We supply machine builders, who put a jointed industrial arm into their own palletising, press-tending and casting-handling cells. They need a floor-mounted six-axis arm for heavy loads. It must work all round itself. Where fences leave no room to swing, it must also fold over its own back. Their halls are dusty and wet, and their fitters want to change a motor without taking the arm down. The load must stay up when the power fails. The controller stands in its own cabinet and is not part of this job.

The maker is a robot builder with its own machining and assembly. Around it are the usual suppliers: foundries, forges, sheet-metal, turning and gear shops, moulders, extruders, electronics houses and drive catalogues.

| Need | Target or limit |
|---|---|
| Volume | 150 a year |
| Works cost | about €40,000 |
| Load | 210 kg, centre of mass 240 mm beyond the tool face |
| Reach to the wrist's centre | 2,523 mm |
| Mass | 1,025 kg |
| Turning about the upright axis | ±180° |
| Speed | 90°/s about the upright axis, 60°/s at shoulder and elbow, 95°/s at the wrist |
| Repeatability | ±0.2 mm |
| Width across the wrist | 350 mm at most, to enter machine doors |
| Fixed base, with lifting points and connectors | within 1,050 × 800 mm |
| Supply and protection | 400 V three-phase, 14 kW; IP54 |
| Tool face | ISO 9409-1-125-6-M10 |
| Floor | M20 anchors |
| Fork truck | tines 150 × 60 mm, 730 mm between centres |
| User's services | one hose or cable of 20 mm along the arm |

**Design reasoning**

**What 210 kg does at full stretch**

With everything level, the load's centre lies 2.75 m from the shoulder: 210 × 9.81 × 2.75 = 5,670 N m. The links roughly double that, so I estimate 11,400 N m. At the elbow the load gives 210 × 9.81 × 1.75 = 3,610 N m, about 4,900 with the links. At the wrist it gives 210 × 9.81 × 0.485 = 1,000 N m, about 1,050 with the tilting parts. The upright axis carries no weight torque, but it must start and stop about 3,150 kg m².

**A serial chain, hung on one side**

A parallel linkage would keep the elbow's drive down at the shoulder and save about 85 kg at the elbow, or 830 N m. But its rod and arm must never line up, which rules out the 230° of elbow travel that folding over the back takes. I choose a serial chain: 260 mm out to the shoulder, a 1,000 mm arm, then 1,245 mm forward and 210 mm up to the wrist. 260 + 1,000 + √(1,245² + 210²) = 2,523 mm.

A forked shoulder would hold the arm on both sides, but it needs two aligned bearing seats and traps the arm. I hang the arm on one reducer, so that it goes on from the side. The price is a tilting moment on that reducer, estimated at 14,800 N m of the 16,000 allowed. Under 8% in hand is too little for an estimate, so this must be worked out from the final castings before release.

**Holding the shoulder up**

Unaided, the shoulder motor would need 11,400 / 240 / 0.85 = 56 N m all the time; the 7.5 kW motor gives 48. Helper springs of steel would store about 7 kJ at 0.2 kJ/kg, so they would weigh some 35 kg. A nitrogen cylinder weighs 21 kg. At full reach it pushes with about 29 kN on a 231 mm lever, which is 6,700 N m. I count on 6,000, so 5,400 remain against the reducer's rated 5,800. With the arm partly raised the cylinder gives less, so that 7% still has to be proved pose by pose with the links' true masses.

Folded right back, the lever shrinks to 98 mm and the cylinder gives only 1,900 N m. About 8,800 then remain. That is 43 N m at the motor, which it can hold, but it is above the reducer's rating and 72% of its 12,250 N m peak.

**Keeping the wrist narrow**

A motor on the tilt axis would stack 270 mm of motor, 74 mm of reducer and a 28 mm side plate: 372 mm, too wide for the doors. So all three wrist motors sit behind the elbow, where they also balance the forearm. They drive through nested shafts: a 61 mm tube, a 39 mm tube and a 17 mm bar. One 2.6 kW motor type serves all three axes, and mitre gears, stock but for one with a long hub, turn the corners; both serve the cost aim.

The bar runs at 2,550 rpm. Over its free 983 mm it would whirl at about 2,100, so two small bearings steady it inside the 39 mm tube.

**Six drives**

Planetary reducers with 3 arcminutes of play would give 2.2 mm at full reach. I buy cycloidal units, whose own main bearings carry the next link. Spur pairs stand before the reducers, never after them. At J1 the pair's 0.12 mm of play on a 132 mm radius, divided by 35, is 0.07 mm at full reach.

| Axis | Needed, N m | Rated / peak, N m | Total ratio |
|---|---|---|---|
| J1 | acceleration only | 2,120 / 6,380 | 140 |
| J2 | 5,400; 8,800 folded back | 5,800 / 12,250 | 240 |
| J3 | 4,900 | 4,800 / 10,500 | 185 |
| J4 | 1,050 | 1,280 / 2,500 | 160 |
| J5 | 1,050 | 1,225 / 2,500 | 156 |
| J6 | 412, load 200 mm off its axis | 780 / 1,570 | 101 |

J1's peak gives 6,380 / 3,150 = 2.0 rad/s², so full speed takes about 0.8 s. At full reach and load the controller must hold J2's acceleration to about 1.9 rad/s², to keep J1's bearings within their 20,600 N m.

**A full turn and still a hard stop**

A fixed stop has width, so it steals part of the circle. Here a 40 mm pin under the turntable pushes a sliding dog 43 mm either way, and the dog meets its end at ±181.6°. A steel tube of 30 × 30 × 2.5 mm folds at about 80 kN over 61 mm, takes 4.88 kJ and is then renewed. At 100°/s a loaded arm would bring 4.8 kJ and leave under 2% in hand. So J1 is rated at the 90°/s you ask for, and the controller must hold it there: that brings 4.8 × 0.9² = 3.9 kJ and leaves 1.0 kJ for a weaker tube or a drive slow to cut out. At its peak the drive pushes with 6,380 / 0.254 = 25 kN and uses that up in 39 mm, so the controller must cut it out sooner. A crush test must confirm the 80 kN.

The pin takes that force 15.5 mm below the turntable: 1,240 N m, or 200 MPa, which its alloy steel bears well. The iron at the mouth of its bore sees about 230 MPa, close to yielding in a soft grade, so the crush test must include that seat. On a 0.25 m lever the 80 kN make 20,000 N m, three times J1's peak. That peak tilts J2's bearings with 5,500 N m, so the stop does with 17,200. With the cylinder's 9,300 that is 26,500, against the 16,000 allowed. Their maker must say whether they bear that once; if not, the stop needs a softer tube with more travel.

**Cast links, laser-cut plates, turned shafts**

At 150 a year, patterns pay and dies do not. A welded arm would need many bent plates, stress relief and the same machining. Aluminium has about the same stiffness for its weight as iron, so within one outline it saves little, and it costs more. The cost aim therefore settles ductile iron in sand for the structural links, with 1.2° of draft, 3 mm left on machined faces, and cores for the hollows.

The lower arm has walls of about 10 mm. At its weakest cored section, estimated at 547 cm³, J2's peak gives 22 MPa. The rear cover carries no load and is cast in aluminium. Brackets and flat covers are laser-cut S235. Shafts and hubs are turned from C45, and the gears are hobbed from 16MnCr5 and case-hardened.

The foot is 660 mm square and 26 mm thick. With 20,600 N m tipping it over one edge, the four far anchors take 20,600 / (4 × 0.59) = 8.7 kN each.

**Cables through the middle**

Outside the drum, half a turn would drag 0.8 m of cable each way. Through J1's hollow reducer, thirteen cables only twist: 180° over a free loop of 1.05 m. The sleeve they pass has a 100 mm bore. Those that go on to the arm and the elbow run in conduit loops beside the joints. The user's hose has a bracket with a 24 mm hole, two posts on the arm and a port in the rear cover. None of these holds it along the forearm, so one clip sits on the block on top of the elbow housing and one on the forearm tube. J3 draws the upper post and the first clip up to 0.8 m apart, so about 1 m of hose lies free there. The clips are 654 mm apart. As J4 turns, the hose winds up to 206° round the elbow's nose, 484 mm at a radius of 135 mm, and comes 123 mm nearer the axis: √(654² + 484² + 123²) = 823 mm. So 0.85 m must lie between them. The second clip sits between the tube's flanges, which stand up to 27 mm above the hose's underside, 58 mm away. The hose must bend over them at a radius of (58² + 27²) / (2 × 27) − 10 = 66 mm. A stiffer hose, or a cable, needs a 30 mm block and a longer screw under that clip.

**Putting it together and taking it apart**

The base gets its stop, then the turntable with its reducer. The J2 drive, the arm, the elbow and the forearm tube follow. The wrist is built on a bench and slides in from the front with its two inner shafts. The motor plate and wrist motors close the rear. The gas cylinder is hung empty and charged in place, and the harness is laid before the covers close.

Each motor comes off outward. Each takes its brake with it, and those of J2 and J3 their input gears too, so whatever it holds up must be propped first. At J2 a prop is not enough: the cylinder's 6,700 N m beats the unloaded links' 11,400 − 5,670 = 5,730 and would throw the arm up. So the gas must be let out before the arm is propped, while the brake still holds, and charged again once the new motor is on. A plate on the turntable, above the motor, says so. The screws at the forearm tube's rear flange are driven before the wrist goes on, with a long key through the threads in its front flange.

**Check against the brief**

- Load: met for holding, in every pose. For steady work in front, the 7% that J2's reducer has in hand is still to be proved. Missed for steady work over the back, where J2's reducer is over its rating and loses life; J3's is over by 2% at worst. Is such work steady in your cells? Then J2 needs a reducer rated for 8,800 N m, heavier and dearer, with wider seats in the turntable and the lower arm. J3's can stay, as 2% over costs it under 7% of its life.
- Reach: met, 2,523 mm.
- Mass: missed. The links add up to an estimated 1,170 kg. Thinner walls must take 145 kg out of the castings, and more if J2's reducer grows. How thin the foundry can pour them is still to be settled, and their stiffness has to be worked out anew.
- Turning: met, ±180°.
- Folding over the back: met; the shoulder leans to −60° and the elbow folds to −150°. With the forearm level, the wrist's centre then lies 866 + 1,245 − 260 = 1,851 mm behind the upright axis.
- Speed: met by gearing; 90°/s at J1, where its stop sets the limit, 72 and 95 at shoulder and elbow, at least 110 at the wrist.
- Repeatability: to be tested. The elbow's wheel-bearing seat needs a 0.1 mm position, at the limit of milling, so each housing is gauged.
- Wrist width: met, 302 mm over the screw heads.
- Base: met, 924 × 700 mm, or 752 over the lifting pads with J1 at zero.
- Lifting points: missed. In the turntable's four M12 threads, eyebolts to DIN 580 carry 4 × 240 = 960 kg on slings at 45°, against 1,170. The threads must be larger.
- Power: to be tested. The motors total 23.8 kW. Shoulder and elbow alone, both lifting at full speed at full reach, would take (5,400 × 1.26 + 4,900 × 1.66) / 0.85 = 17.6 kW, so the controller must hold the sum to 14.
- IP54: to be tested. The connectors' screws pass through their plate and rely on sealant.
- Tool face: met, six M10 threads and a 10 mm dowel hole on a 125 mm circle; some flanges may need their inner dowel hole eased by hand.
- Anchors: met, eight 24 mm holes.
- Fork truck: met, pockets 173 × 76 mm inside, 731 mm between centres; the plates' screw heads take 4 mm of that width.
- User's hose: met for one that bends to a 66 mm radius; 24 mm at the tightest hole, and two clips for 20 mm hold it along the forearm, with 0.85 m between them for J4's turning. A stiffer hose, or a cable, needs the block under the second clip.
- Power failure: met by calculation. J2's brake holds 72 × 240 = 17,300 N m, more than the whole 11,400; those of J3 to J6 hold at least twice what they need.
- Motor change: to be tested on the first arm, J2's with the gas cylinder empty.
- Volume: suits sand patterns, laser cutting and turning.
- Cost: not costed. Suppliers' prices and the hours of machining and assembly must be added up against the €40,000. Sand-cast iron, one wrist motor type and stock mitre gears serve it.

The lighter castings, larger lifting threads, a bigger J2 reducer and the block under the second hose clip are not in the model that follows. The castings, the lifting threads and the checks of J2's loads and J1's stop hold up its release; J2's reducer waits for your answer, and with it the patterns of the turntable and the lower arm.

design.py (build123d, millimetres) builds the pieces and their assembly, and ends with product, the parts list, where each made piece names the folder of its shop programs. Its other words: bodies: what moves as one, the first standing still; joins: how the copies of a body hold; joints: a tree, each at 0 in the pose drawn; stops: copies that meet at the end of a range; loops: pins that close a linkage; couples: gears, screws, belts and cables; followers: pushed along until they touch; cables: drawn only; order: each copy with the way it comes from, and how far; show: about six seconds of the product at work; stands: false if it is held, hung or bolted down; mounted: what a wall, door or bench holds; pushed: stays until it is moved on; yearly: how many are made in a year; spec: the ratings, loads, sizes and flows of such a product; drives: what moves each axis; tools: tool points with their payload; tolerances: datums, sizes and fits that matter, by piece. Part 1 of 5:

FILE: design.py
"""Six-axis industrial arm: 210 kg payload, 2,523 mm reach, about 1,170 kg against a target of 1,025.

Each link is drawn in a frame of its own: x forward, y toward the side of the J2 motor, z up.
"""

import functools
import math
from bisect import bisect
from typing import NamedTuple

from build123d import *


# ---------------------------------------------------------------- axes

SHOULDER_OUT, SHOULDER_UP = 260, 600
ARM_LENGTH = 1000
ELBOW_UP = 210
FOREARM_LENGTH = 1245
FLANGE_OUT = 245
POSE = {"J1": 3.5, "J2": -15, "J3": 15, "J4": 0, "J5": 58, "J6": 0}
RANGE = {"J1": (-180, 180), "J2": (-60, 90), "J3": (-150, 80), "J4": (-180, 180), "J5": (-125, 125), "J6": (-360, 360)}

BASE = Rot(0, 0, -90)
TURN = BASE * Rot(0, 0, POSE["J1"])
ARM = TURN * Pos(SHOULDER_OUT, 0, SHOULDER_UP) * Rot(0, POSE["J2"], 0)
ELBOW = ARM * Pos(0, 0, ARM_LENGTH) * Rot(0, POSE["J3"], 0)
FORE = ELBOW * Pos(0, 0, ELBOW_UP) * Rot(POSE["J4"], 0, 0)
WRIST = FORE * Pos(FOREARM_LENGTH, 0, 0)
TILT = WRIST * Rot(0, POSE["J5"], 0)
TOOL = TILT * Rot(POSE["J6"], 0, 0)

# ---------------------------------------------------------------- shop sizes

STOCK = 3  # on cast faces that are machined
DRAFT = 1.2
LEAD_IN = 0.5
SEAL_LEAD = (1, 30)  # width and angle of the lead-in that an O-ring or a seal passes
PRESS = 0.03  # interference of small gears on their ground shafts
SNUG = 0.01  # of bearing rings
SHRINK = 0.06  # of wheels, pins and bushes that are shrunk in
KEYED = 0.03  # play of a keyed hub that a set screw holds
SLIDE = 0.05
DRILL_POINT = 140
MARK_WIDE = 3
PITCH = {3: 0.5, 4: 0.7, 5: 0.8, 6: 1.0, 8: 1.25, 10: 1.5, 12: 1.75, 16: 2.0}
TAP_DRILL = {3: 2.5, 4: 3.3, 5: 4.2, 6: 5.0, 8: 6.8, 10: 8.5, 12: 10.2, 16: 14.0}
CLEARANCE = {3: 3.4, 4: 4.5, 5: 5.5, 6: 6.6, 8: 9, 10: 11, 12: 13.5, 16: 17.5}
HEAD = {3: 5.5, 4: 7, 5: 8.5, 6: 10, 8: 13, 10: 16, 12: 18, 16: 24}  # ISO 4762
SOCKET = {3: 2.5, 4: 3, 5: 4, 6: 5, 8: 6, 10: 8, 12: 10, 16: 14}
COUNTERBORE = {5: 10, 6: 11, 8: 15, 10: 18, 12: 20, 16: 26}


# ---------------------------------------------------------------- planes, patterns and outlines


def looking(way, x=0, y=0, z=0):
    """The plane through a point whose normal is "+X", "-Y" and so on."""
    normal = [{"+": 1, "-": -1}[way[0]] * (way[1] == axis) for axis in "XYZ"]
    return Plane((x, y, z), x_dir=(0, normal[0], 0) if way[1] == "X" else (1, 0, 0), z_dir=normal)


def beside(plane, u, v, up=0):
    return Plane(plane.from_local_coords((u, v, up)), plane.x_dir, plane.z_dir)


def polar(radius, angle):
    return radius * math.cos(math.radians(angle)), radius * math.sin(math.radians(angle))


def ring_of(radius, count, start=0):
    return [polar(radius, start + 360 * k / count) for k in range(count)]


def clusters(rows, start):
    """Three like groups of holes between the cranks of a reducer; rows: (radius, angles from the group's middle)."""
    return [polar(radius, start + 120 * k + angle) for k in range(3) for radius, angles in rows for angle in angles]


def corners_of(u, v):
    return [(u, v), (-u, v), (-u, -v), (u, -v)]


def oblong(u0, u1, v0, v1, radius=0):
    return [(u1, v1, radius), (u0, v1, radius), (u0, v0, radius), (u1, v0, radius)]


def slope(height, angle=DRAFT):
    return height * math.tan(math.radians(angle))


def outline(plane, corners):
    """A face from corners (u, v) or (u, v, radius), with the plane's normal."""
    if sum(a[0] * b[1] - b[0] * a[1] for a, b in zip(corners, [*corners[1:], corners[0]])) < 0:
        corners = corners[::-1]
    points, turns = [Vector(*c[:2]) for c in corners], []
    for k, (corner, point) in enumerate(zip(corners, points)):
        radius = corner[2] if len(corner) > 2 else 0
        back, on = (points[k - 1] - point).normalized(), (points[(k + 1) % len(points)] - point).normalized()
        half = math.acos(max(-1, min(1, back.dot(on)))) / 2
        if radius:
            reach = radius / math.tan(half)
            turns.append([point + back * reach, point + (back + on).normalized() * (radius / math.sin(half) - radius), point + on * reach])
        else:
            turns.append([point])
    edges = []
    for turn, following in zip(turns, [*turns[1:], turns[0]]):
        if len(turn) == 3:
            edges.append(Edge.make_three_point_arc(*turn))
        if (turn[-1] - following[0]).length > 1e-6:
            edges.append(Edge.make_line(turn[-1], following[0]))
    return plane * Face(Wire(edges))


def disc(plane, d):
    return Face(Wire.make_circle(d / 2, plane))


def round_about(circles):
    """The corners of a belt round circles (u, v, radius), given anticlockwise."""
    normals = []
    for a, b in zip(circles, [*circles[1:], circles[0]]):
        normals.append(math.atan2(b[1] - a[1], b[0] - a[0]) - math.acos((a[2] - b[2]) / math.dist(a[:2], b[:2])))
    corners = []
    for k, (u, v, radius) in enumerate(circles):
        wrap = (normals[k] - normals[k - 1]) % math.tau
        parts = math.ceil(wrap / math.radians(150))
        for part in range(parts):
            du, dv = polar(radius / math.cos(wrap / parts / 2), math.degrees(normals[k - 1] + wrap * (part + 0.5) / parts))
            corners.append((u + du, v + dv, radius))
    return corners


def spin(plane, profile, mode=Mode.ADD):
    """Revolves corners (radius, height) about the plane's normal."""
    return revolve(outline(Plane(plane.origin, plane.x_dir, -plane.y_dir), profile), Axis(plane.origin, plane.z_dir), mode=mode)


def boss(plane, d, height, edge=0, mode=Mode.ADD):
    """A round cast boss with draft; d is its size at the top."""
    return spin(plane, [(0, 0), (d / 2 + slope(height), 0), (d / 2, height, edge), (0, height)], mode)


def blend(radius, where):
    """Fillets the edges of the piece in hand that the test picks out."""
    fillet([edge for edge in edges() if where(edge)], radius)


def lies(edge, **at):
    """Whether the whole edge lies at the given X, Y or Z."""
    return all(abs(getattr(edge.position_at(t), axis) - value) < 0.01 for axis, value in at.items() for t in (0, 0.3, 0.7, 1))


# ---------------------------------------------------------------- machined features


class Seat(NamedTuple):
    """A round cut from its floor up by height. mouth: the height of its lead-in; spigot: what stays standing in its middle; lead: the lead-in's width and angle."""

    name: str
    floor: Plane
    d: float
    height: float
    mouth: float = 0
    spigot: float = 0
    lead: tuple = (LEAD_IN, 45)

    def tools(self):
        r, inner, mouth, (wide, angle) = self.d / 2, self.spigot / 2, self.mouth, self.lead
        start = mouth - slope(wide, 90 - angle)
        outside = [(r, 0), (r, start), (r + wide, mouth), (r + wide, self.height)] if mouth and not inner else [(r, 0), (r, self.height)]
        inside = [(inner - wide, self.height), (inner - wide, mouth), (inner, start), (inner, 0)] if mouth and inner else [(inner, self.height), (inner, 0)]
        return [spin(self.floor, list(dict.fromkeys(outside + inside)), Mode.PRIVATE)]


class Undercut(NamedTuple):
    """A groove from the diameter d_open to the diameter d, from its floor up by height."""

    name: str
    floor: Plane
    d: float
    d_open: float
    height: float

    def tools(self):
        return [spin(self.floor, oblong(self.d / 2, self.d_open / 2, 0, self.height), Mode.PRIVATE)]


class Pocket(NamedTuple):
    """A cut within an outline, from its floor up by height; island: the outline of what stays standing."""

    name: str
    floor: Plane
    corners: list
    height: float
    island: list = None

    def tools(self):
        face = outline(self.floor, self.corners)
        if self.island:
            face = Face(face.outer_wire(), [outline(self.floor, self.island).outer_wire()])
        return [Solid.extrude(face, self.floor.z_dir * self.height)]


class Holes(NamedTuple):
    """Like holes in a face: "drill", "tap" or "ream". sunk: (diameter, height) of a counterbore over the face; fine: a fine thread's pitch."""

    name: str
    face: Plane
    spots: list
    d: float
    depth: float
    kind: str = "drill"
    through: bool = False
    sunk: tuple = None
    fine: float = 0

    @property
    def pitch(self):
        return self.fine or PITCH.get(self.d, 0)

    @property
    def drill(self):
        return {"drill": self.d, "tap": self.d - self.fine if self.fine else TAP_DRILL.get(self.d), "ream": self.d - 0.2}[self.kind]

    @property
    def drilled(self):
        """The depth of the drill's full diameter."""
        return self.depth + {"drill": 0, "tap": 2 * self.pitch, "ream": 1}[self.kind]

    def tools(self):
        r, core = self.d / 2, self.drill / 2
        top = [(0, self.sunk[1]), (self.sunk[0] / 2, self.sunk[1]), (self.sunk[0] / 2, 0), (r, 0)] if self.sunk else [(0, LEAD_IN), (r, LEAD_IN)]
        if self.through:
            bottom = [(r, -self.depth - LEAD_IN), (0, -self.depth - LEAD_IN)]
        else:
            bottom = [(r, -self.depth), (core, -self.depth), (core, -self.drilled), (0, -self.drilled - slope(core, 90 - DRILL_POINT / 2))]
        hole = spin(Plane.XY, list(dict.fromkeys(top + bottom)), Mode.PRIVATE)
        return [beside(self.face, *spot).location * hole for spot in self.spots]


class Mark(NamedTuple):
    """A half-round groove in a face, from the face's origin along its x."""

    name: str
    face: Plane
    length: float
    d: float

    def tools(self):
        r = self.d / 2
        ball = Solid.make_sphere(r, Plane(self.face.origin, self.face.z_dir, -self.face.x_dir), 0, 90)
        return [ball + Solid.make_cylinder(r, self.length, Plane(self.face.origin, self.face.z_dir, self.face.x_dir))]


def radial_mark(face, angle, start, end):
    """A zero mark in a face, from one radius out past the other. The two marks of a joint line up at its zero."""
    along = Plane(face.origin, face.from_local_coords(polar(1, angle)) - face.origin, face.z_dir)
    return Mark("zero mark", beside(along, start, 0), end - start + 2, MARK_WIDE)


def on_rim(radius, angle, z, way=1):
    """The plane that touches a cylinder round z; its x runs along the cylinder."""
    return Plane((*polar(radius, angle), z), (0, 0, way), (*polar(1, angle), 0))


class Screws(NamedTuple):
    """A set of ISO 4762 screws; grip: the thickness that they pass through."""

    size: int
    length: int
    grip: float
    spots: list

    def clear(self, name, face, depth=None, sunk=0):
        """Their clearance holes; face: where the heads bear."""
        return Holes(name, face, self.spots, CLEARANCE[self.size], depth or self.grip, through=True, sunk=(COUNTERBORE[self.size], sunk) if sunk else None)

    def tapped(self, name, face, through=0):
        return Holes(name, face, self.spots, self.size, through or self.length - self.grip + math.ceil(max(2, 1.5 * PITCH[self.size])), "tap", bool(through))

    def mirrored(self):
        """The same pattern, seen from the other side."""
        return self._replace(spots=[(u, -v) for u, v in self.spots])

    def places(self, face):
        return [beside(face, *spot).location for spot in self.spots]


def machine(cuts):
    """Takes the machined features out of the piece in hand: first faces and seats, then holes."""
    for holes in (False, True):
        if tools := [tool for cut in cuts if isinstance(cut, Holes) == holes for tool in cut.tools()]:
            add(tools, mode=Mode.SUBTRACT)


# ---------------------------------------------------------------- drive units, to catalogue sizes


class Reducer(NamedTuple):
    """A two-stage cycloidal reducer. z = 0 is the face on which its flange seats, and +z its output side. Sizes are (diameter, length)."""

    ratio: int
    flange: tuple
    spigot: tuple
    nose: tuple
    output: tuple
    case_screws: Screws
    output_screws: Screws
    room: list  # (diameter, z at which it ends), from the input side
    kg: tuple  # case, carrier, input
    pilot: tuple = None


# The J2 flange goes without the one screw that the balancer's cantilever would hide from a driver.
REDUCER = {
    "J1": Reducer(35, (440, 30), (370, 30), (370, 60), (310, 74), Screws(12, 50, 30, ring_of(205, 16, 11.25)), Screws(16, 50, 26, clusters([(120, (-36, -18, 0, 18, 36))], 60)), [(164.2, -6), (176, 11), (120, 74)], (34, 43, 2.5)),
    "J2": Reducer(240, (370, 28), (320, 66), (300, 92), (280, 99), Screws(12, 50, 28, ring_of(172.5, 16, -63)[1:]), Screws(16, 55, 30, clusters([(116, (-27, -9, 9, 27)), (86, (-13, 13))], 255)), [(58, -26), (42, 76)], (32.5, 45, 2)),
    "J3": Reducer(185, (310, 22), (270, 48), (256, 76), (236, 82), Screws(10, 40, 22, ring_of(146, 24, 7.5)), Screws(12, 45, 27, clusters([(94, (-27, -9, 9, 27)), (70, (-12, 12))], 210)), [(58, -6), (42, 59)], (21, 31, 1.5)),
    "J4": Reducer(41, (232, 57), (190, 60), (198, 68), (176, 72), Screws(8, 75, 57, ring_of(108, 16)), Screws(10, 35, 17, [polar(75.5, 30 * k) for k in range(12) if k % 6 != 5]), [(70.2, -54), (82, 41), (60, 76)], (10.3, 13.5, 1.9), (104, 4)),
    "J5": Reducer(41, (212, 14), (168, 13), (182, 57), (160, 61), Screws(8, 25, 14, ring_of(98.5, 16)), Screws(8, 25, 14, clusters([(67, (-21, -7, 7, 21)), (51, (-17, 0, 17))], 60)), [(62, 10), (24.2, 14), (32, 38), (24.2, 46)], (5, 8, 0.5), (60, 4)),
    "J6": Reducer(101, (172, 13), (136, 26), (144, 33), (120, 38), Screws(6, 25, 13, ring_of(79, 16, 11.25)), Screws(10, 20, 8, ring_of(28, 6) + ring_of(51, 6, 90)[1:]), [(24.2, -12), (30, 6), (24.2, 14)], (2.6, 4.2, 0.2)),
}

# Rated torque and allowed tilting moment, N m. J2 and J4 are of the long pattern, with tapered-roller main bearings set further apart.
REDUCER_LOAD = {"J1": (3136, 20600), "J2": (5800, 16000), "J3": (4800, 10000), "J4": (1600, 5800), "J5": (1225, 2700), "J6": (784, 1660)}
# Where a joint's zero marks lie, as its reducer's case sees them; only that of J6 shows
MARK_ANGLE = {"J1": -90, "J4": 150, "J5": 240, "J6": 225}
# Grease ports in the cases: angle and z
CASE_PORTS = {"J1": [(-135, 51)], "J4": [(33.75, 28), (-56.25, 28)], "J5": [(213.75, 36)], "J6": [(-90, 23)]}


class Frame(NamedTuple):
    """A servo motor's frame. z = 0 is its flange's face, and its shaft points to +z. Sizes are (diameter, length)."""

    side: int
    pilot: tuple
    shaft: tuple
    key: tuple  # width, height, length, z of its middle
    screws: Screws
    cap: tuple
    notch: int
    plug: tuple  # the power plug's thread, pitch, nut and height


LARGE = Frame(180, (114.3, 3), (35, 65), (10, 8, 45, 38), Screws(12, 30, 18, ring_of(100, 4, 45)), (100, 45), 32, (32, 1.5, 38, 36))
SMALL = Frame(110, (95, 4), (19, 55), (6, 6, 28, 38), Screws(8, 25, 12, ring_of(65, 4, 45)), (84, 58), 17, (23, 1, 27, 30))


class Motor(NamedTuple):
    frame: Frame
    length: int
    kw: float
    torque: float
    brake: int
    kg: float


MOTOR = {"J1": Motor(LARGE, 270, 3.0, 19, 30, 21), "J2": Motor(LARGE, 365, 7.5, 48, 72, 36), "J3": Motor(LARGE, 350, 5.5, 35, 70, 31), "Wrist": Motor(SMALL, 270, 2.6, 10, 16, 10)}


GREASE_THREAD, GREASE_COLLAR = (10, 1), 14  # DIN 908
ORING_CORD, FACE_GROOVE = 3, 2.3
MOTOR_RING = 158
CLAMP, CLAMP_BORE = (86, 30, 66), 54  # harness clamp DIN 3015-1, group 6: length, width, height
CLAMP_SCREWS = Screws(6, 75, CLAMP[2], [(-33, 0), (33, 0)])
EARTH_SCREW = Screws(5, 8, 1.6, [(0, 0)])
HOSE_CLIP, HOSE_CLIP_SCREW = (20, 26, 15, 20), Screws(6, 10, 3, [(0, 0)])  # the clip's bore, outside and width, and how far its hose lies from its screw


def grease_ports(face, spots, depth, sunk=8):
    """A gear room is filled at one port and bled at the other."""
    return Holes("grease ports", face, spots, GREASE_THREAD[0], depth, "tap", True, (GREASE_COLLAR + 4, sunk) if sunk else None, GREASE_THREAD[1])


def ring_seat(name, face, d, land=0):
    """The recess of an O-ring in a face; land: what stays standing in its middle."""
    return Seat(name, face.offset(-FACE_GROOVE), d, FACE_GROOVE + 1, spigot=land)


def motor_seat(axis, face, depth):
    """Register, O-ring recess and blind threads for a large motor."""
    return [Seat(f"{axis} motor register", face.offset(-depth), LARGE.pilot[0], depth, depth), ring_seat(f"{axis} motor ring", face, MOTOR_RING + 2 * ORING_CORD, 122), LARGE.screws.tapped(f"{axis} motor screws", face)]


# ---------------------------------------------------------------- base

FOOT_SIDE, FOOT_CORNER, FOOT_THICK = 660, 410, 26
ANCHOR_CIRCLE, ANCHOR_SPREAD, ANCHOR_HOLE, ANCHOR_FACE, ANCHOR_DOWEL = 372, 7.5, 24, 40, 16
BASE_TOP, BASE_CEILING = 195, 165
PEDESTAL = [(0, 10), (322, 10), (205, 140, 15), (190, 146, 8), (189, BASE_TOP + STOCK), (0, BASE_TOP + STOCK)]
PEDESTAL_ROOM = [(0, -20), (281, -20), (281, 30, 10), (190, 131, 20), (166, 140, 12), (165, BASE_CEILING - STOCK, 5), (50, BASE_CEILING - STOCK), (50, 215), (0, 215)]
RIB_ANGLES, RIB_THICK, RIB_FOOT, RIB_TOP = (31, 59, 121, 149), 15, 364, (212, 136)
LEDGE_HALF, LEDGE_OUT, LEDGE_TOP, LEDGE_WALL = 116, 298, 127, 16
BOX_HALF, BOX_TOP, BOX_WALL, BOX_BACK = 195, 186, 12, -326
BOX_WINDOW = (156, 48, 156)  # half width, bottom, top
J1_SEAT = 265
CARRIER_FACE = J1_SEAT - REDUCER["J1"].output[1]
SLEEVE_D, CARRIER_RING = 110, 122
SLEEVE_SCREWS = Screws(6, 20, 8, ring_of(66, 4, 45))
FLOOR_COVER, FLOOR_RECESS = (606, 3), 11  # diameter and thickness
FLOOR_SCREWS = Screws(6, 10, FLOOR_COVER[1], ring_of(293, 8, 22.5))
FORK_THICK = 15
FORK_SCREWS = Screws(12, 30, FORK_THICK, [(-88, -274), (0, -274), (88, -274), (-88, -234), (88, -234)])
PANEL = looking("-X", BOX_BACK, 0, (BOX_WINDOW[1] + BOX_WINDOW[2]) / 2)
PANEL_THICK = 6
PANEL_SCREWS = Screws(6, 16, PANEL_THICK, [(u, v) for u in (-167, 0, 167) for v in (-65, 65)])
GASKET_WIDE, GASKET_THICK, GASKET_REBATE = 5, 3, 2
FLOOR_GASKET = (562, 575)  # bore and outside, within the ring of screws
FORK_SIDES = [Plane((0, 0, LEDGE_TOP), x_dir=(way, 0, 0), z_dir=(0, 0, 1)) for way in (1, -1)]
BOX_CEILING = BASE_CEILING - 8
BASE_EARTH = looking("-Z", *polar(112, 240), BASE_CEILING)
# J1's end stop: a pin under the turntable pushes a dog along a trough, and 1.6 degrees past each end of the range the dog meets a steel tube.
# The tube folds up at about 80 kN over 61 mm, and so takes 4.88 kJ; the loaded arm brings 3.9 at full reach and 90 degrees a second. It is then renewed
STOP_PAD, STOP_PAD_HALF, STOP_ROOF = looking("+Z", -247, 0, 192), (56, 100), 164
DOG_FOOT, DOG_BODY, DOG_LUG = (60, 70, 13.5), (38, 70, 30), (38, 32, 56)  # width, length, height
DOG_TRAVEL, DOG_PLAY = 43, 0.5
CRUSH_TUBE, CRUSH_WALL, CRUSH_CORNER, DOG_BUFFER = (30, 84), 2.5, 5, 4  # side and length; the buffer's thickness
TROUGH = STOP_PAD.offset(-DOG_FOOT[2] - DOG_PLAY)
TROUGH_END, ABUTMENT_END = DOG_TRAVEL + DOG_BODY[1] / 2 + DOG_BUFFER + CRUSH_TUBE[1], 192
CRUSH_SCREW = Screws(6, 40, CRUSH_TUBE[0], [(0, 10)])  # seen from the abutment
CRUSH_SEATS = [beside(TROUGH, 0, -side * TROUGH_END).rotated((0, 0, 90 - 90 * side)) for side in (1, -1)]
KEEPER_EDGE, KEEPER_THICK = oblong(DOG_BODY[0] / 2 + 1, 54, -95, 95, 4), 10
KEEPER_SCREWS = Screws(10, 25, KEEPER_THICK, [(42, v) for v in (-75, -25, 25, 75)])
KEEPER_SEATS = [STOP_PAD.rotated((0, 0, turn)) for turn in (0, 180)]


@functools.cache
def base_skin():
    floor = Plane.XY.offset(-STOCK)
    with BuildPart() as ribs:
        for angle in RIB_ANGLES:
            extrude(outline(floor.rotated((0, 0, angle)), oblong(-RIB_FOOT - 30, RIB_FOOT + 30, -RIB_THICK / 2 - 1, RIB_THICK / 2 + 1)), RIB_TOP[1] + 9, taper=DRAFT)
        spin(Plane.XY, [(0, 12), (RIB_FOOT, 12), (RIB_FOOT, FOOT_THICK + 2), RIB_TOP, (RIB_TOP[0] - 30, RIB_TOP[1] + 1), (0, RIB_TOP[1] + 1)], Mode.INTERSECT)
        blend(4, lambda e: e.length > 170 and e.geom_type == GeomType.HYPERBOLA)
    with BuildPart() as skin:
        extrude(outline(floor, oblong(-FOOT_SIDE / 2, FOOT_SIDE / 2, -FOOT_SIDE / 2, FOOT_SIDE / 2)), FOOT_THICK + STOCK, taper=DRAFT)
        boss(floor, 2 * FOOT_CORNER - 2, 2 * FOOT_THICK, mode=Mode.INTERSECT)
        blend(3, lambda e: lies(e, Z=FOOT_THICK))
        spin(Plane.XY, PEDESTAL)
        blend(12, lambda e: lies(e, Z=FOOT_THICK) and e.geom_type == GeomType.CIRCLE and e.radius < FOOT_SIDE / 2)
        extrude(outline(Plane.XY.offset(12), oblong(-LEDGE_HALF - 2, LEDGE_HALF + 2, -LEDGE_OUT - 2, LEDGE_OUT + 2, 20)), LEDGE_TOP + STOCK - 12, taper=DRAFT)
        extrude(outline(Plane.XY.offset(12), oblong(BOX_BACK - 6, -120, -BOX_HALF - 3, BOX_HALF + 3, 10)), BOX_TOP - 12, taper=DRAFT)
        add(ribs)
        (across, along_it), x, top = STOP_PAD_HALF, STOP_PAD.origin.X, TROUGH.origin.Z + CRUSH_TUBE[0]
        extrude(outline(Plane.XY.offset(BOX_TOP - 2), oblong(x - across, -150, -along_it, along_it, 8)), STOP_PAD.origin.Z + STOCK + 2 - BOX_TOP, taper=DRAFT)
        for side in (1, -1):
            abutment = [(TROUGH_END - STOCK, BOX_TOP - 2), (TROUGH_END - STOCK + 1, top), (TROUGH_END + 10, top, 6), (ABUTMENT_END, BOX_TOP - 2)]
            with BuildPart():
                extrude(outline(looking("+X", x), [(side * u, *rest) for u, *rest in abutment]), DOG_FOOT[0] / 2, both=True)
                extrude(outline(looking("+Z", x, 0, BOX_TOP - 2), oblong(-25, 25, -BOX_HALF - 5, BOX_HALF + 5)), CRUSH_TUBE[0], taper=2 * DRAFT, mode=Mode.INTERSECT)
    return skin.part


@functools.cache
def base_rooms():
    half, bottom, top = BOX_WINDOW
    with BuildPart() as rooms:
        spin(Plane.XY, PEDESTAL_ROOM)
        extrude(outline(looking("+X", -LEDGE_HALF + LEDGE_WALL), oblong(-LEDGE_OUT + LEDGE_WALL, LEDGE_OUT - LEDGE_WALL, FOOT_THICK + 8, LEDGE_TOP - 26, 12)), 2 * (LEDGE_HALF - LEDGE_WALL))
        extrude(outline(looking("+X", BOX_BACK + 20), oblong(-BOX_HALF + BOX_WALL, BOX_HALF - BOX_WALL, FOOT_THICK + 2, STOP_ROOF, 10)), 100)
        extrude(outline(looking("+X", BOX_BACK + 100), oblong(-BOX_HALF + BOX_WALL + 1, BOX_HALF - BOX_WALL - 1, FOOT_THICK + 3, BOX_CEILING, 10)), 90)
        extrude(outline(looking("+X", BOX_BACK - 30), oblong(-half, half, bottom, top, 12)), 60)
    return rooms.part


@functools.cache
def base_casting():
    with BuildPart() as casting:
        add(base_skin())
        add(base_rooms(), mode=Mode.SUBTRACT)
    return casting.part


def round_the_window(margin):
    half, bottom, top = BOX_WINDOW
    return oblong(-half - margin, half + margin, (bottom - top) / 2 - margin, (top - bottom) / 2 + margin, 12 + margin)


def base_cuts():
    unit, under = REDUCER["J1"], looking("-Z", z=BASE_CEILING)
    anchors = [polar(ANCHOR_CIRCLE, 45 + 90 * k + side * ANCHOR_SPREAD) for k in range(4) for side in (-1, 1)]
    return [
        Seat("foot", looking("-Z"), 2 * FOOT_CORNER + 8, STOCK + 1),
        Seat("cover recess", looking("-Z", z=FLOOR_RECESS), FLOOR_COVER[0] + 2, FLOOR_RECESS + 1),
        Seat("cover gasket rebate", looking("-Z", z=FLOOR_RECESS + GASKET_REBATE), FLOOR_GASKET[1] + 1, GASKET_REBATE + 1),
        FLOOR_SCREWS.tapped("cover screws", looking("-Z", z=FLOOR_RECESS)),
        Seat("seat of screws and sleeve", under, 300, STOCK + 1),
        Seat("sleeve bore", looking("+Z", z=BASE_CEILING - 1), SLEEVE_D, CARRIER_FACE - BASE_CEILING + 2),
        unit.output_screws.mirrored().clear("carrier screws", looking("+Z", z=CARRIER_FACE)),
        SLEEVE_SCREWS.tapped("sleeve screws", under),
        EARTH_SCREW.tapped("earth screw", BASE_EARTH),
        ring_seat("sleeve ring", under, SLEEVE_D + 2 * ORING_CORD + 2),
        ring_seat("carrier ring", looking("+Z", z=CARRIER_FACE), CARRIER_RING + 2 * ORING_CORD),
        Seat("top face", looking("+Z", z=BASE_TOP), 410, STOCK + 1),
        Seat("J1 carrier register", looking("+Z", z=CARRIER_FACE), unit.output[0], BASE_TOP - CARRIER_FACE, BASE_TOP - CARRIER_FACE),
        radial_mark(looking("+Z", z=BASE_TOP), -MARK_ANGLE["J1"], 176, 189),
        Pocket("stop pad", STOP_PAD, oblong(-STOP_PAD_HALF[0] - 12, STOP_PAD_HALF[0], -STOP_PAD_HALF[1] - 14, STOP_PAD_HALF[1] + 14, 12), STOCK + 1),
        Pocket("trough", TROUGH, oblong(-(DOG_FOOT[0] + DOG_PLAY) / 2, (DOG_FOOT[0] + DOG_PLAY) / 2, -TROUGH_END, TROUGH_END, 11), CRUSH_TUBE[0] + 1),
        *[KEEPER_SCREWS.tapped("keeper screws", seat) for seat in KEEPER_SEATS],
        *[CRUSH_SCREW.tapped("tube screw", seat, TROUGH.origin.Z - STOP_ROOF) for seat in CRUSH_SEATS],
        *[Pocket("fork ledge", side, oblong(-135, 135, -320, -203, 12), 16) for side in FORK_SIDES],
        *[FORK_SCREWS.tapped("fork screws", side) for side in FORK_SIDES],
        Holes("anchor holes", looking("+Z", z=FOOT_THICK - 2), anchors, ANCHOR_HOLE, FOOT_THICK - 2, through=True, sunk=(ANCHOR_FACE, 6)),
        Holes("floor dowels", looking("+Z", z=FOOT_THICK), ring_of(ANCHOR_CIRCLE, 4, 45), ANCHOR_DOWEL, FOOT_THICK, "ream", True),
        Pocket("panel face", PANEL, oblong(-BOX_HALF - 20, BOX_HALF + 20, -125, 125, 12), 7),
        Pocket("gasket rebate", PANEL.offset(-GASKET_REBATE), round_the_window(GASKET_WIDE), GASKET_REBATE + 1),
        PANEL_SCREWS.tapped("panel screws", PANEL),
    ]


def make_base():
    with BuildPart() as base:
        add(base_casting())
        machine(base_cuts())
    return base.part


# ---------------------------------------------------------------- turntable

DRUM_R, DRUM_BOTTOM, DRUM_TOP, DECK_UNDER = 255, 240, 347, 332
GEAR_ROOM = [(0, 220), (219, 220), (219, J1_SEAT - STOCK), (182, J1_SEAT - STOCK), (182, 300, 4), (234, 300, 10), (234, DECK_UNDER, 10), (54, DECK_UNDER), (54, 395), (0, 395)]
J1_GEARS = (3, 22, 88)  # module, pinion, wheel
J1_MOTOR = looking("+Z", -J1_GEARS[0] * (J1_GEARS[1] + J1_GEARS[2]) / 2, 0, 365)
SLEEVE_SEAL = (SLEEVE_D, 130, 12)
COLLAR_D, COLLAR_TOP, BUSH_BORE = 134, 378, SLEEVE_D + 4
# The rear wall of the tower runs out in two wings to the rim of the drum, so that the deck does not carry it
WING_X, WING_HIGH, WING_OUT = (58, 84), 95, 236
TOWER_R, TOWER_NEAR, TOWER_FAR = 195, -88, 140
TOWER_WALL = [(60, 300), (66, SHOULDER_UP), (SHOULDER_OUT, 620), (412, 490), (392, DRUM_BOTTOM), (230, DRUM_BOTTOM), (230, 300)]
TOWER_RIB = [(380, 660), (444, 656), (497, 492, 25), (497, 428, 25), (434, 252, 20), (388, DRUM_BOTTOM + 1), (340, DRUM_BOTTOM + 1)]
TOWER_ROOM = [(82, 352, 8), (270, 352, 12), (270, 260, 12), (372, 260, 12), (387, 440, 8), (SHOULDER_OUT, 383, 190), (84, 455, 6)]
TOWER_RIB_THICK, SHELF = 33, (424, 446)
FOOT_WEB = [(380, DRUM_BOTTOM + 0.5), (424, 249), (434, 263, 3), (380, 263)]
PAD_TOP, PAD_HALF, PAD_WIDE, PAD_HOLES = 808, 122, 38, 101
# The plate about the balancer's gas lies between the lifting threads above the J2 motor: length, width, thickness
GAS_PLATE, GAS_PLATE_SEAT = (120, 30, 1), looking("+Z", SHOULDER_OUT, TOWER_FAR - PAD_WIDE / 2 - 2, PAD_TOP)
J2_SEAT, J2_WALL, J2_MOTOR_FACE = -44, 30, 55
LOWER_PIN, PIN_FACE, PIN_BOSS, PIN_D, PIN_DEPTH = (365, 392), -335, 110, 50, 70
BRACKET = [(-322, 372), (-322, 336, 12), (-160, 268, 80), (-80, DRUM_BOTTOM + 3), (-80, 292), (-150, 312, 60)]
STOP_RADIUS, STOP_D, STOP_FACE, STOP_ANGLES = 264, 50, -125, (-27, 178)
# The rear lug's web spreads along the thin rim round the reducer's flange: its tip and its root, each as distance from J2 and radius
STOP_WEB, STOP_WEB_THICK = [(STOP_RADIUS, 30), (130, 100)], 40
HOSE_PAD = looking("+Z", -66, -168, DRUM_TOP + 5)
HOSE_SCREWS = Screws(8, 20, 8, [(0, -18), (0, 18)])
# A flat rib up the tower's back carries a harness clamp: its face at the deck, its middle across, and the clamp's height
CLAMP_RIB = (58, 65, 665)
TOWER_CLAMP = Plane((CLAMP_RIB[0] + slope(CLAMP_RIB[2] - DRUM_TOP + 2), *CLAMP_RIB[1:]), (slope(1), 0, 1), (-1, 0, slope(1)))
STOP_PIN_D, STOP_PIN_DEPTH, STOP_PIN_OUT, STOP_CIRCLE, STOP_BOSS = 40, 50, 25, 254, 76
STOP_PIN_SEAT, STOP_PIN_SCREW = looking("-Z", STOP_CIRCLE, 0, DRUM_BOTTOM + STOP_PIN_DEPTH), Screws(10, 80, 64, [(0, 0)])
RANGE_STOPS = ring_of(239, 24)[1:]  # threads for the blocks that narrow J1's range
MOTOR_PORTS = [(0, -110), (36, 106)]  # above and below a large motor
J1_PORTS = grease_ports(looking("+Z", z=DRUM_TOP - 1), [(-60, 170), (-150, -150)], DRUM_TOP - DECK_UNDER)
J2_PORTS = grease_ports(looking("+Y", SHOULDER_OUT, J2_MOTOR_FACE, SHOULDER_UP), MOTOR_PORTS, J2_MOTOR_FACE - J2_WALL, 0)


def shoulder(way, y):
    return looking(way, SHOULDER_OUT, y, SHOULDER_UP)


@functools.cache
def turntable_skin():
    width, near = TOWER_FAR - TOWER_NEAR, looking("-Y", y=TOWER_NEAR)
    pin_x, pin_z = LOWER_PIN
    with BuildPart() as rib:
        extrude(outline(near.offset(-0.5), TOWER_RIB), -TOWER_RIB_THICK)
        blend(6, lambda e: abs(e.tangent_at(0).Y) < 0.1 and e.center().X > 405 and e.center().Z < 640)
    with BuildPart() as bracket:
        extrude(outline(looking("+X", pin_x - 45), BRACKET), 122)
        blend(8, lambda e: lies(e, X=pin_x + 77) and e.center().Y < -85)
    with BuildPart() as tower:
        extrude(disc(shoulder("-Y", TOWER_NEAR), 2 * TOWER_R), -width)
        extrude(outline(near, TOWER_WALL), -width)
        add([Pos(0, k * (width - TOWER_RIB_THICK - 1) / 2, 0) * rib.part for k in range(3)])
        extrude(outline(near.offset(-10), [(380, SHELF[0]), (494, SHELF[0], 6), (494, SHELF[1], 6), (380, SHELF[1])]), 20 - width)
        extrude(outline(near.offset(-10), FOOT_WEB), 20 - width)
    with BuildPart() as wings:
        extrude(outline(Plane.XY.offset(DRUM_TOP - 2), oblong(*WING_X, -WING_OUT, WING_OUT, 6)), WING_HIGH + 2, taper=DRAFT)
        top = DRUM_TOP + WING_HIGH
        slopes = [(-WING_OUT, DRUM_TOP - 2), (WING_OUT, DRUM_TOP - 2), (WING_OUT, DRUM_TOP + 6), (TOWER_FAR, top), (TOWER_NEAR, top), (-WING_OUT, DRUM_TOP + 6)]
        extrude(outline(looking("+X"), slopes), 2 * WING_X[1], mode=Mode.INTERSECT)
        extrude(outline(Plane.XY, oblong(0, 2 * WING_X[1], TOWER_NEAR + 5, TOWER_FAR - 5)), top + 1, mode=Mode.SUBTRACT)
    with BuildPart() as skin:
        spin(Plane.XY, [(0, DRUM_BOTTOM), (DRUM_R + 1, DRUM_BOTTOM), (DRUM_R - 1.5, DRUM_TOP, 12), (0, DRUM_TOP)])
        pad = J1_MOTOR.origin.Z - DRUM_BOTTOM
        extrude(outline(J1_MOTOR.offset(-pad), oblong(-95, 95, -95, 95, 24)), pad + STOCK, taper=DRAFT)
        extrude(outline(HOSE_PAD.offset(-12), oblong(-26, 20, -36, 36, 10)), 12 + STOCK, taper=DRAFT)
        add(tower)
        blend(10, lambda e: lies(e, Z=DRUM_TOP) and 55 < e.center().X < 240 and abs(e.center().Y) < 145)
        add(wings)
        extrude(outline(looking("+Z", *CLAMP_RIB[:2], DRUM_TOP - 2), oblong(0, 56, -25, 25)), CLAMP_RIB[2] + 50 - DRUM_TOP, taper=DRAFT)
        boss(Plane.XY.offset(DRUM_TOP - 2), COLLAR_D, COLLAR_TOP - DRUM_TOP + 2)
        for y in (TOWER_NEAR + PAD_WIDE / 2 + 2, TOWER_FAR - PAD_WIDE / 2 - 2):
            extrude(outline(looking("+Z", SHOULDER_OUT, y, PAD_TOP - 70), oblong(-PAD_HALF - 1, PAD_HALF + 1, -PAD_WIDE / 2 - 1, PAD_WIDE / 2 + 1, 16)), 70 + STOCK, taper=DRAFT)
        # the cantilever that carries the balancer's lower pin
        spin(looking("-Y", pin_x, TOWER_NEAR + 10, pin_z), oblong(0, PIN_BOSS / 2, 0, TOWER_NEAR + 10 - PIN_FACE + STOCK))
        extrude(outline(looking("+Z", z=SHELF[0] + 1), [(400, -80), (400, -322), (444, -322, 14), (480, -80)]), SHELF[1] - SHELF[0] - 2)
        add(bracket)
        extrude(outline(looking("+X", pin_x - 16), [(-315, 380), (-315, 355), (-150, 295), (-80, 275), (-80, 380)]), 32)
        # the lugs that the arm's buffers meet
        for angle in STOP_ANGLES:
            u, v = polar(STOP_RADIUS, angle)
            boss(beside(shoulder("-Y", TOWER_NEAR + 20), u, v), STOP_D, TOWER_NEAR + 20 - STOP_FACE, 6)
        extrude(outline(shoulder("-Y", TOWER_NEAR + 1), round_about([(*polar(out, STOP_ANGLES[1]), radius) for out, radius in STOP_WEB])), -STOP_WEB_THICK)
    return skin.part


@functools.cache
def turntable_rooms():
    unit = REDUCER["J2"]
    recess, bore = unit.flange[0] / 2 + 3, unit.spigot[0] / 2 - STOCK
    with BuildPart() as rooms:
        spin(Plane.XY, GEAR_ROOM)
        extrude(disc(J1_MOTOR.offset(20), 84), -65)
        spin(shoulder("+Y", 0), [(0, TOWER_NEAR - 70), (recess - 14, TOWER_NEAR - 70), (recess, TOWER_NEAR - 56, 10), (recess, J2_SEAT - STOCK), (bore, J2_SEAT - STOCK), (bore, 12, 4), (172, 12, 8), (172, J2_WALL, 8), (52, J2_WALL),
                                 (52, J2_MOTOR_FACE + STOCK), (170, J2_MOTOR_FACE + STOCK, 10), (172, TOWER_FAR + 20), (0, TOWER_FAR + 20)])
        extrude(outline(looking("-Y", y=TOWER_FAR + 20), TOWER_ROOM), TOWER_FAR - TOWER_NEAR + 2)
        with BuildPart(mode=Mode.SUBTRACT):
            boss(STOP_PIN_SEAT.offset(STOP_PIN_DEPTH).reverse(), STOP_BOSS, STOP_PIN_DEPTH + 34, 12)
            extrude(disc(Plane.XY, 2 * DRUM_R), DRUM_TOP, mode=Mode.SUBTRACT)
        extrude(disc(looking("-Y", LOWER_PIN[0], PIN_FACE - 25, LOWER_PIN[1]), PIN_D - 2 * STOCK), PIN_FACE + 25)
    return rooms.part


@functools.cache
def turntable_casting():
    with BuildPart() as casting:
        add(turntable_skin())
        add(turntable_rooms(), mode=Mode.SUBTRACT)
    return casting.part


def turntable_cuts():
    j1, j2 = REDUCER["J1"], REDUCER["J2"]
    seat, pin, motor = shoulder("-Y", J2_SEAT), looking("-Y", LOWER_PIN[0], PIN_FACE, LOWER_PIN[1]), shoulder("+Y", J2_MOTOR_FACE)
    pads = looking("+Z", SHOULDER_OUT, (TOWER_NEAR + TOWER_FAR) / 2, PAD_TOP)
    return [
        Pocket("gate", looking("-Z", z=DRUM_BOTTOM + 33), oblong(-DRUM_R - 29, -DRUM_R - 3, -46, 46, 12), 34),
        Seat("J1 flange seat", looking("-Z", z=J1_SEAT), j1.flange[0] + 4, J1_SEAT - DRUM_BOTTOM + 1),
        Seat("J1 register", looking("-Z", z=302), j1.spigot[0], 302 - J1_SEAT, 302 - J1_SEAT, lead=SEAL_LEAD),
        Seat("sleeve seal", looking("-Z", z=DECK_UNDER + SLEEVE_SEAL[2]), SLEEVE_SEAL[1], SLEEVE_SEAL[2], SLEEVE_SEAL[2], lead=SEAL_LEAD),
        Seat("sleeve passage", looking("-Z", z=COLLAR_TOP + 1), BUSH_BORE, COLLAR_TOP + 2 - DECK_UNDER),
        j1.case_screws.tapped("J1 case screws", looking("-Z", z=J1_SEAT)),
        Seat("stop pin", STOP_PIN_SEAT, STOP_PIN_D, STOP_PIN_DEPTH, STOP_PIN_DEPTH),
        STOP_PIN_SCREW.tapped("stop pin screw", STOP_PIN_SEAT),
        Holes("range stops", looking("-Z", z=DRUM_BOTTOM), RANGE_STOPS, 12, 20, "tap"),
        CLAMP_SCREWS.tapped("clamp screws", TOWER_CLAMP),
        Pocket("J1 motor face", J1_MOTOR, oblong(-106, 96, -106, 106, 12), STOCK + 1),
        *motor_seat("J1", J1_MOTOR, 6),
        Pocket("bracket pad", HOSE_PAD, oblong(-38, 24, -42, 42, 12), STOCK + 1),
        HOSE_SCREWS.tapped("bracket screws", HOSE_PAD),
        J1_PORTS,
        Pocket("top pads", pads, oblong(-PAD_HALF - 14, PAD_HALF + 14, -128, 128, 12), STOCK + 1),
        Holes("lifting threads", pads, corners_of(PAD_HOLES, (TOWER_FAR - TOWER_NEAR - PAD_WIDE) / 2 - 2), 12, 20, "tap"),
        Holes("zero gauge threads", beside(shoulder("-Y", STOP_FACE), *polar(STOP_RADIUS, STOP_ANGLES[0])), [(0, 11), (0, -11)], 8, 14, "tap"),
        Undercut("J2 flange seat", seat, j2.flange[0] + 4, j2.spigot[0] - 2 * STOCK - 2, 6),
        Seat("J2 register", seat.offset(-58), j2.spigot[0], 58, 58, lead=SEAL_LEAD),
        j2.case_screws.tapped("J2 case screws", seat),
        Seat("pin face", pin, PIN_BOSS + 24, STOCK + 1),
        Seat("pin bore", pin.offset(-PIN_DEPTH - 4), PIN_D, PIN_DEPTH + 4, PIN_DEPTH + 4),
        Seat("J2 motor face", motor, 264, STOCK + 1),
        *motor_seat("J2", motor, J2_MOTOR_FACE - J2_WALL + 1),
        J2_PORTS,
    ]


def make_turntable():
    with BuildPart() as turntable:
        add(turntable_casting())
        machine(turntable_cuts())
    return turntable.part


# ---------------------------------------------------------------- lower arm

ARM_WALL, ARM_EDGE, ARM_CROWN = 10, 9, 7
ARM_ENDS = ((-18, 150), (1012, 138))  # height of each end's middle, and its radius
ARM_WAIST = (480, 131)
ARM_OUTER = [(-238, -200), (-262, -62), (-303, 154), (-342, 274), (-365, 417), (-372, 600), (-361, 751), (-341, 863), (-305, 1015), (-250, 1190)]  # (y, z)
ARM_INNER = [(-100, -200), (-104, 0), (-130, 183), (-157, 278), (-195, 475), (-208, 640), (-200, 803), (-187, 901), (-170, 1000), (-164, 1190)]
HUB_FACE = {"J2": -97, "J3": -158}
HUB_R = {"J2": 168, "J3": 152}
J3_SEAT = -121
HUB_SEAT = {"J2": J2_SEAT - REDUCER["J2"].output[1], "J3": J3_SEAT - REDUCER["J3"].output[1]}

HUB_POCKET = {"J2": [(0, 0, 137), (0, 250, 34)], "J3": [(0, ARM_LENGTH, 123), (0, 850, 44)]}
HUB_FLOOR, HUB_CUP, HUB_RIM = {"J2": 134, "J3": 118}, 30, 5
HUB_RIBS = {"J2": 75, "J3": 30}
UPPER_PIN = 672
CHANNEL_FLOOR = -320
CHANNEL = [(200, 549), (119, 549), (24, 756, 42), (-66, 740, 50), (-66, 560, 300), (-112, 330, 300), (-128, 100), (200, 100)]
# The hollow runs on into the rear corner of each hub and into the channel's rear bank, which no riser feeds: outline and depth of each bay
ARM_BAYS = [([(-150, 180), (-150, 116), (-124, 116, 10), (-98, 142, 10), (-82, 180)], 262),
            ([(-150, 838), (-58, 838), (-76, 868, 10), (-112, 898, 10), (-150, 898)], 400),
            ([(-150, 780), (-150, 430), (-102, 430, 8), (-76, 560, 290), (-76, 735, 40), (-30, 780)], 400)]
POST_RIB, POST_FACE = 768, -372
POSTS = [(-104, POST_RIB), (-114, 403)]
LOWER_POST_FACE = -366
# A buffer meets its lug on the turntable 1 to 2 degrees past each end of J2's range; the iron lug follows after 6 mm of squeeze.
ARM_LUG = (84, 205, 244, -92)  # half width, from and to along the arm, face
BUFFER_PAD, BUFFER_PAD_END = looking("+Y", 0, -140, 268), 350
BUFFER_OUT, BUFFER_SLANT, BUFFER_D, BUFFER_HIGH = 78, 32, 44, 34
BUFFER_SEATS = [beside(BUFFER_PAD, side * BUFFER_OUT, 0).rotated((0, -90 - side * BUFFER_SLANT, 0)) for side in (1, -1)]
BUFFER_SCREWS = Screws(8, 25, 12, [(0, 0), (64, 0)])
ELBOW_LUG = (198, -60, 50, -150)  # radius, angle, diameter, face
# An ear on the arm's back carries the clamps of both harness loops: their x, z and the harness' heading. The elbow passes 11 mm off the upper one
EAR_FACE, EAR_THICK = -238, 11
EAR_EDGE = [(-110, 361), (-200, 364, 16), (-298, 512, 16), (-272, 610, 16), (-110, 615)]
ARM_CLAMPS = [Plane((x, EAR_FACE, z), (-v, 0, u), (0, 1, 0)) for x, z, angle in ((-210, 420, 30), (-268, 555, 165)) for u, v in [polar(1, angle)]]
ARM_EARTH, EAR_BEND = looking("+Y", -246, EAR_FACE, 490), (-222, 481, 59)
ELBOW_STOP = (178, 37, 46, -164)  # on the elbow: radius, angle, diameter, face
HUB_MARKS = {"J2": -STOP_ANGLES[0], "J3": -ELBOW_STOP[1]}  # each faces the gauge threads in a lug


def hub(axis, way, y):
    return looking(way, 0, y, ARM_LENGTH * (axis == "J3"))


def arm_side(inset):
    """The lower arm's outline along its joint axes, set in by a wall."""
    (low, low_r), (high, high_r), (waist, half) = *ARM_ENDS, ARM_WAIST
    low_r, high_r, half = low_r - inset, high_r - inset, half - inset
    flanks = [Edge.make_spline([(s * low_r, low), (s * half, waist), (s * high_r, high)], [(0, 1), (0, 1)]) for s in (1, -1)]
    ends = [Edge.make_three_point_arc((r, z), (0, z + s * r), (-r, z)) for z, r, s in ((low, low_r, -1), (high, high_r, 1))]
    return looking("-Y") * Face(Wire(flanks + ends))


def arm_bow(inset):
    """The lower arm's bow: flat across its outer face, crowned for draft across its inner face."""
    sections = []
    for x, crown in ((-170, ARM_CROWN), (0, 0), (170, ARM_CROWN)):
        outer, inner = [Vector(x, y + inset, z) for y, z in ARM_OUTER], [Vector(x, y - inset - crown, z) for y, z in ARM_INNER]
        sections.append(Wire([Edge.make_spline(outer), Edge.make_line(outer[-1], inner[-1]), Edge.make_spline(inner[::-1], parameters=[-z for _, z in ARM_INNER[::-1]]), Edge.make_line(inner[0], outer[0])]))
    return Solid.make_loft(sections)


@functools.cache
def arm_skin():
    half, low, high, lug_face = ARM_LUG
    radius, angle, lug_d, elbow_face = ELBOW_LUG
    with BuildPart() as skin:
        extrude(arm_side(0), 400, dir=(0, -1, 0))
        add(arm_bow(0), mode=Mode.INTERSECT)
        blend(ARM_EDGE, lambda e: abs(e.position_at(0).Z - e.position_at(1).Z) + abs(e.position_at(0).X - e.position_at(1).X) > 1)
        for axis, r in HUB_R.items():
            spin(hub(axis, "-Y", HUB_FACE[axis]), [(0, -STOCK), (r, -STOCK), (r, 26, 40), (r - 36, 90), (0, 90)])
        extrude(outline(looking("-Y", 0, POST_FACE + 40, POST_RIB), oblong(-124, 124, -15, 15, 14)), 40 + STOCK)
        fillet(edges(Select.NEW), 6)
        boss(looking("-Y", POSTS[1][0], LOWER_POST_FACE + 20, POSTS[1][1]), 28, 20 + STOCK)
        # the lug, and the pad of the buffers, on the inner face
        pad = BUFFER_PAD.origin.Y + STOCK
        for way in (1, -1):
            middle = Plane((0, 0, 0), (0, way, 0), (way, 0, 0))
            extrude(outline(middle, oblong(*sorted((-170 * way, lug_face * way)), low, high + 1, 4)), half, taper=DRAFT)
            extrude(outline(middle, oblong(*sorted((-200 * way, pad * way)), high - 6, BUFFER_PAD_END + 2, 4)), BUFFER_OUT + BUFFER_D / 2, taper=DRAFT)
        boss(beside(hub("J3", "-Y", elbow_face), *polar(radius, angle)).offset(62).reverse(), lug_d, 62, 8)
        with BuildPart():
            (root, _), tip = EAR_EDGE[0], min(x for x, *_ in EAR_EDGE)
            lean = slope(root - tip)
            extrude(outline(looking("-Y", y=EAR_FACE + 20), EAR_EDGE), 60)
            extrude(outline(Plane.XY, [(root, EAR_FACE + STOCK + lean), (tip, EAR_FACE + STOCK), (tip, EAR_FACE - EAR_THICK), (root, EAR_FACE - EAR_THICK - lean)]), ARM_LENGTH, mode=Mode.INTERSECT)
    return skin.part


@functools.cache
def arm_rooms():
    with BuildPart() as hollow:
        extrude(arm_side(ARM_WALL), 400, dir=(0, -1, 0))
        add(arm_bow(ARM_WALL + 1), mode=Mode.INTERSECT)
        with BuildPart(mode=Mode.INTERSECT):
            extrude(outline(looking("+X", -170), [(0, 172), (0, 846), (-400, 846), (-400, 768), (CHANNEL_FLOOR + ARM_WALL, 768), (CHANNEL_FLOOR + ARM_WALL, 300), (-262, 172)]), 340)
            for corners, depth in ARM_BAYS:
                extrude(outline(looking("-Y"), corners), depth)
        extrude(disc(looking("-Y", z=UPPER_PIN), 84), 400, mode=Mode.SUBTRACT)
    with BuildPart() as channel:
        extrude(outline(looking("-Y", y=CHANNEL_FLOOR), CHANNEL), 80)
        boss(looking("-Y", 0, CHANNEL_FLOOR + 1, UPPER_PIN), 84, CHANNEL_FLOOR + 1 - PIN_FACE + STOCK, mode=Mode.SUBTRACT)
    with BuildPart() as rooms:
        add(hollow)
        add(channel)
        for axis, circles in HUB_POCKET.items():
            unit = REDUCER[axis]
            floor = hub(axis, "-Y", HUB_SEAT[axis] - unit.output_screws.grip - STOCK)
            with BuildPart(mode=Mode.PRIVATE) as pocket:
                extrude(outline(looking("-Y", y=floor.origin.Y - HUB_CUP), round_about(circles)), 180)
                spin(floor, [(0, 0), (HUB_FLOOR[axis], 0, 6), (circles[0][2], HUB_CUP), (0, HUB_CUP)])
                spin(floor, [(26, -1), (46, -1), (44, 16, 4), (28, 16, 4)], Mode.SUBTRACT)
                for k in range(3):
                    turn = HUB_RIBS[axis] + 120 * k
                    extrude(outline(Plane(floor.origin, (polar(1, turn)[0], 0, polar(1, turn)[1]), floor.z_dir).offset(-1), oblong(36, 150, -7, 7)), 14, mode=Mode.SUBTRACT)
            add(pocket.part)
            extrude(disc(hub(axis, "+Y", HUB_SEAT[axis] + STOCK), unit.output[0] - 2 * STOCK), 70)
        extrude(disc(looking("-Y", 0, -235, UPPER_PIN), PIN_D - 2 * STOCK), 140)
    return rooms.part


@functools.cache
def arm_casting():
    with BuildPart() as casting:
        add(arm_skin())
        add(arm_rooms(), mode=Mode.SUBTRACT)
        rims = [outline(looking("-Y"), round_about(circles)).outer_wire() for circles in HUB_POCKET.values()]
        mouths = edges(Select.NEW).filter_by(GeomType.BSPLINE)
        fillet([edge for edge in mouths if any(rim.distance_to(edge.center().project_to_plane(Plane.XZ)) < 0.01 for rim in rims)], HUB_RIM)
    return casting.part


def screw_seats(axis):
    """The plane of a hub's floor, and the carrier screws' holes in it with their spot faces."""
    screws = REDUCER[axis].output_screws
    floor = hub(axis, "-Y", HUB_SEAT[axis] - screws.grip)
    return floor, screws.clear(f"{axis} carrier screws", floor, screws.grip + STOCK, STOCK + 1)


def arm_cuts():
    pin, cuts = looking("-Y", 0, PIN_FACE, UPPER_PIN), []
    for axis, face in HUB_FACE.items():
        unit, seat = REDUCER[axis], HUB_SEAT[axis]
        cuts += [
            Seat(f"{axis} hub face", hub(axis, "+Y", face), 2 * HUB_R[axis] + 6, STOCK + 1),
            Seat(f"{axis} hub recess", hub(axis, "+Y", seat + 5), unit.nose[0] + 4, face - seat - 4),
            Seat(f"{axis} carrier register", hub(axis, "+Y", seat), unit.output[0], 5, 5),
            radial_mark(hub(axis, "+Y", face), HUB_MARKS[axis], HUB_R[axis] - 10, HUB_R[axis]),
        ]
    cuts += [Pocket("buffer pad", BUFFER_PAD, oblong(-122, 122, -106, BUFFER_D / 2 + 0.5, 12), STOCK + 1), *(BUFFER_SCREWS.tapped("buffer screws", seat) for seat in BUFFER_SEATS)]
    cuts += [Pocket("ear", looking("+Y", y=EAR_FACE), oblong(-310, -144, -622, -352, 12), 2 * STOCK + 1), EARTH_SCREW.tapped("earth screw", ARM_EARTH, EAR_THICK + 2)]
    cuts += [CLAMP_SCREWS.tapped("clamp screws", seat, EAR_THICK + 2) for seat in ARM_CLAMPS]
    return cuts + [
        screw_seats("J2")[1],
        screw_seats("J3")[1],
        Seat("pin face", pin, 94, STOCK + 1),
        Seat("pin bore", pin.offset(-PIN_DEPTH - 4), PIN_D, PIN_DEPTH + 4, PIN_DEPTH + 4),
        Pocket("post rib", looking("-Y", 0, POST_FACE, POST_RIB), oblong(-140, 140, -28, 28, 12), STOCK + 1),
        Holes("post threads", looking("-Y", y=POST_FACE), [POSTS[0], (56, POST_RIB)], 10, 16, "tap"),
        Seat("post face", looking("-Y", POSTS[1][0], LOWER_POST_FACE, POSTS[1][1]), 36, STOCK + 1),
        Holes("post thread", looking("-Y", y=LOWER_POST_FACE), [POSTS[1]], 10, 16, "tap"),
    ]


def make_lower_arm():
    with BuildPart() as arm:
        add(arm_casting())
        machine(arm_cuts())
    return arm.part


# ---------------------------------------------------------------- elbow housing

ELBOW_BACK, COVER_SEAM, NOSE = -266, -252, 700
ELBOW_WALL, ELBOW_HALF = 10, 125
# x, half width, bottom, top, radius of the top and of the bottom edges
ELBOW_ROWS = [
    (ELBOW_BACK - STOCK, ELBOW_HALF, 44, 424, 27, 42),
    (-165, ELBOW_HALF, 6, 424, 27, 48),
    (-60, ELBOW_HALF, -24, 403, 29, 52),
    (40, ELBOW_HALF, -34, 371, 34, 56),
    (140, ELBOW_HALF, -22, 345, 48, 70),
    (240, 124, 18, 333, 76, 94),
    (340, 123, 58, 330, 103, 110),
    (440, 122, 80, 330, 115, 115),
    (560, 123, 84, 332, 119, 119),
    (NOSE + STOCK, 124, 85, 335, 122, 122),
]
BARREL_R, BARREL_NEAR, BARREL_FAR = 163, -154, ELBOW_HALF + 4
BARREL_TAB = (-29, 152, 12, 40, 52)  # angle, radius, thickness, width, reach
BARREL_LUG = (-45, 146, 30, 14)  # angle, radius of its middle, its own radius, thickness
J3_WALL, J3_MOTOR_FACE = -67, -42
TOP_BLOCK = (183, 228, 58, 433)  # from, to, half width, top
ELBOW_CLIP = looking("-Y", 205, STOCK - TOP_BLOCK[2], 380)  # the user's hose is clipped to the block's side
ELBOW_BUFFER = looking("-Y", -126, -ELBOW_HALF - 5, 163).rotated((0, -38, 0))
# The buffer is a cap on a steel core, which stands in a socket and takes the arm's lug once the cap is squeezed
CORE_LONG, CORE_WIDE, CORE_SUNK, CORE_OUT, CORE_PLAY, SOCKET_WALL = 52, 28, 40, 36, 0.2, 7
ELBOW_BUFFER_SCREWS = Screws(8, 80, 68, [(-13, 0), (13, 0)])
MOTOR_FACE, PLATE_FACE, BULKHEAD = -214, -199, (-150, -106)
# Module, pinion, wheel. J5's wheel is the smaller, so that J4's pinion passes it and can never mesh with it
WRIST_GEARS = {"J4": (2.5, 22, 86), "J5": (2.5, 21, 80)}
WRIST_CENTRES = {axis: module * (pinion + wheel) / 2 for axis, (module, pinion, wheel) in WRIST_GEARS.items()}
MOTOR_SPOTS = {"J4": polar(WRIST_CENTRES["J4"], 65), "J5": polar(WRIST_CENTRES["J5"], 117), "J6": (0, 0)}
PLATE_HALF, WHEEL_ROOM = 114.5, WRIST_GEARS["J4"][0] * (WRIST_GEARS["J4"][2] + 2) + 2
PLATE_EDGE = [(PLATE_HALF, 198, 16), (-PLATE_HALF, 198, 16), (-PLATE_HALF, -142, 34), (PLATE_HALF, -142, 34)]
PLATE_SCREWS = Screws(8, 20, 6, [(-86, 187), (0, 187), (86, 187), (-92, -104), (0, -130), (92, -104)])
PLATE_DOWELS, PLATE_RIM = [(-44, 187), (60, -122)], 24
WHEEL_BEARING, WHEEL_SEAL = (90, 115, 13), (90, 110, 12)
COVER_WALL, COVER_RIM = 5, 3.5
COVER_SCREWS = Screws(5, 10, COVER_RIM - 0.5, [((ELBOW_BACK + COVER_SEAM) / 2, z) for z in (205, 290, 375)])
COVER_SIDES = [(looking(way, y=-side * (ELBOW_HALF - 0.5)), COVER_SCREWS._replace(spots=[(x, side * z) for x, z in COVER_SCREWS.spots])) for way, side in (("-Y", 1), ("+Y", -1))]
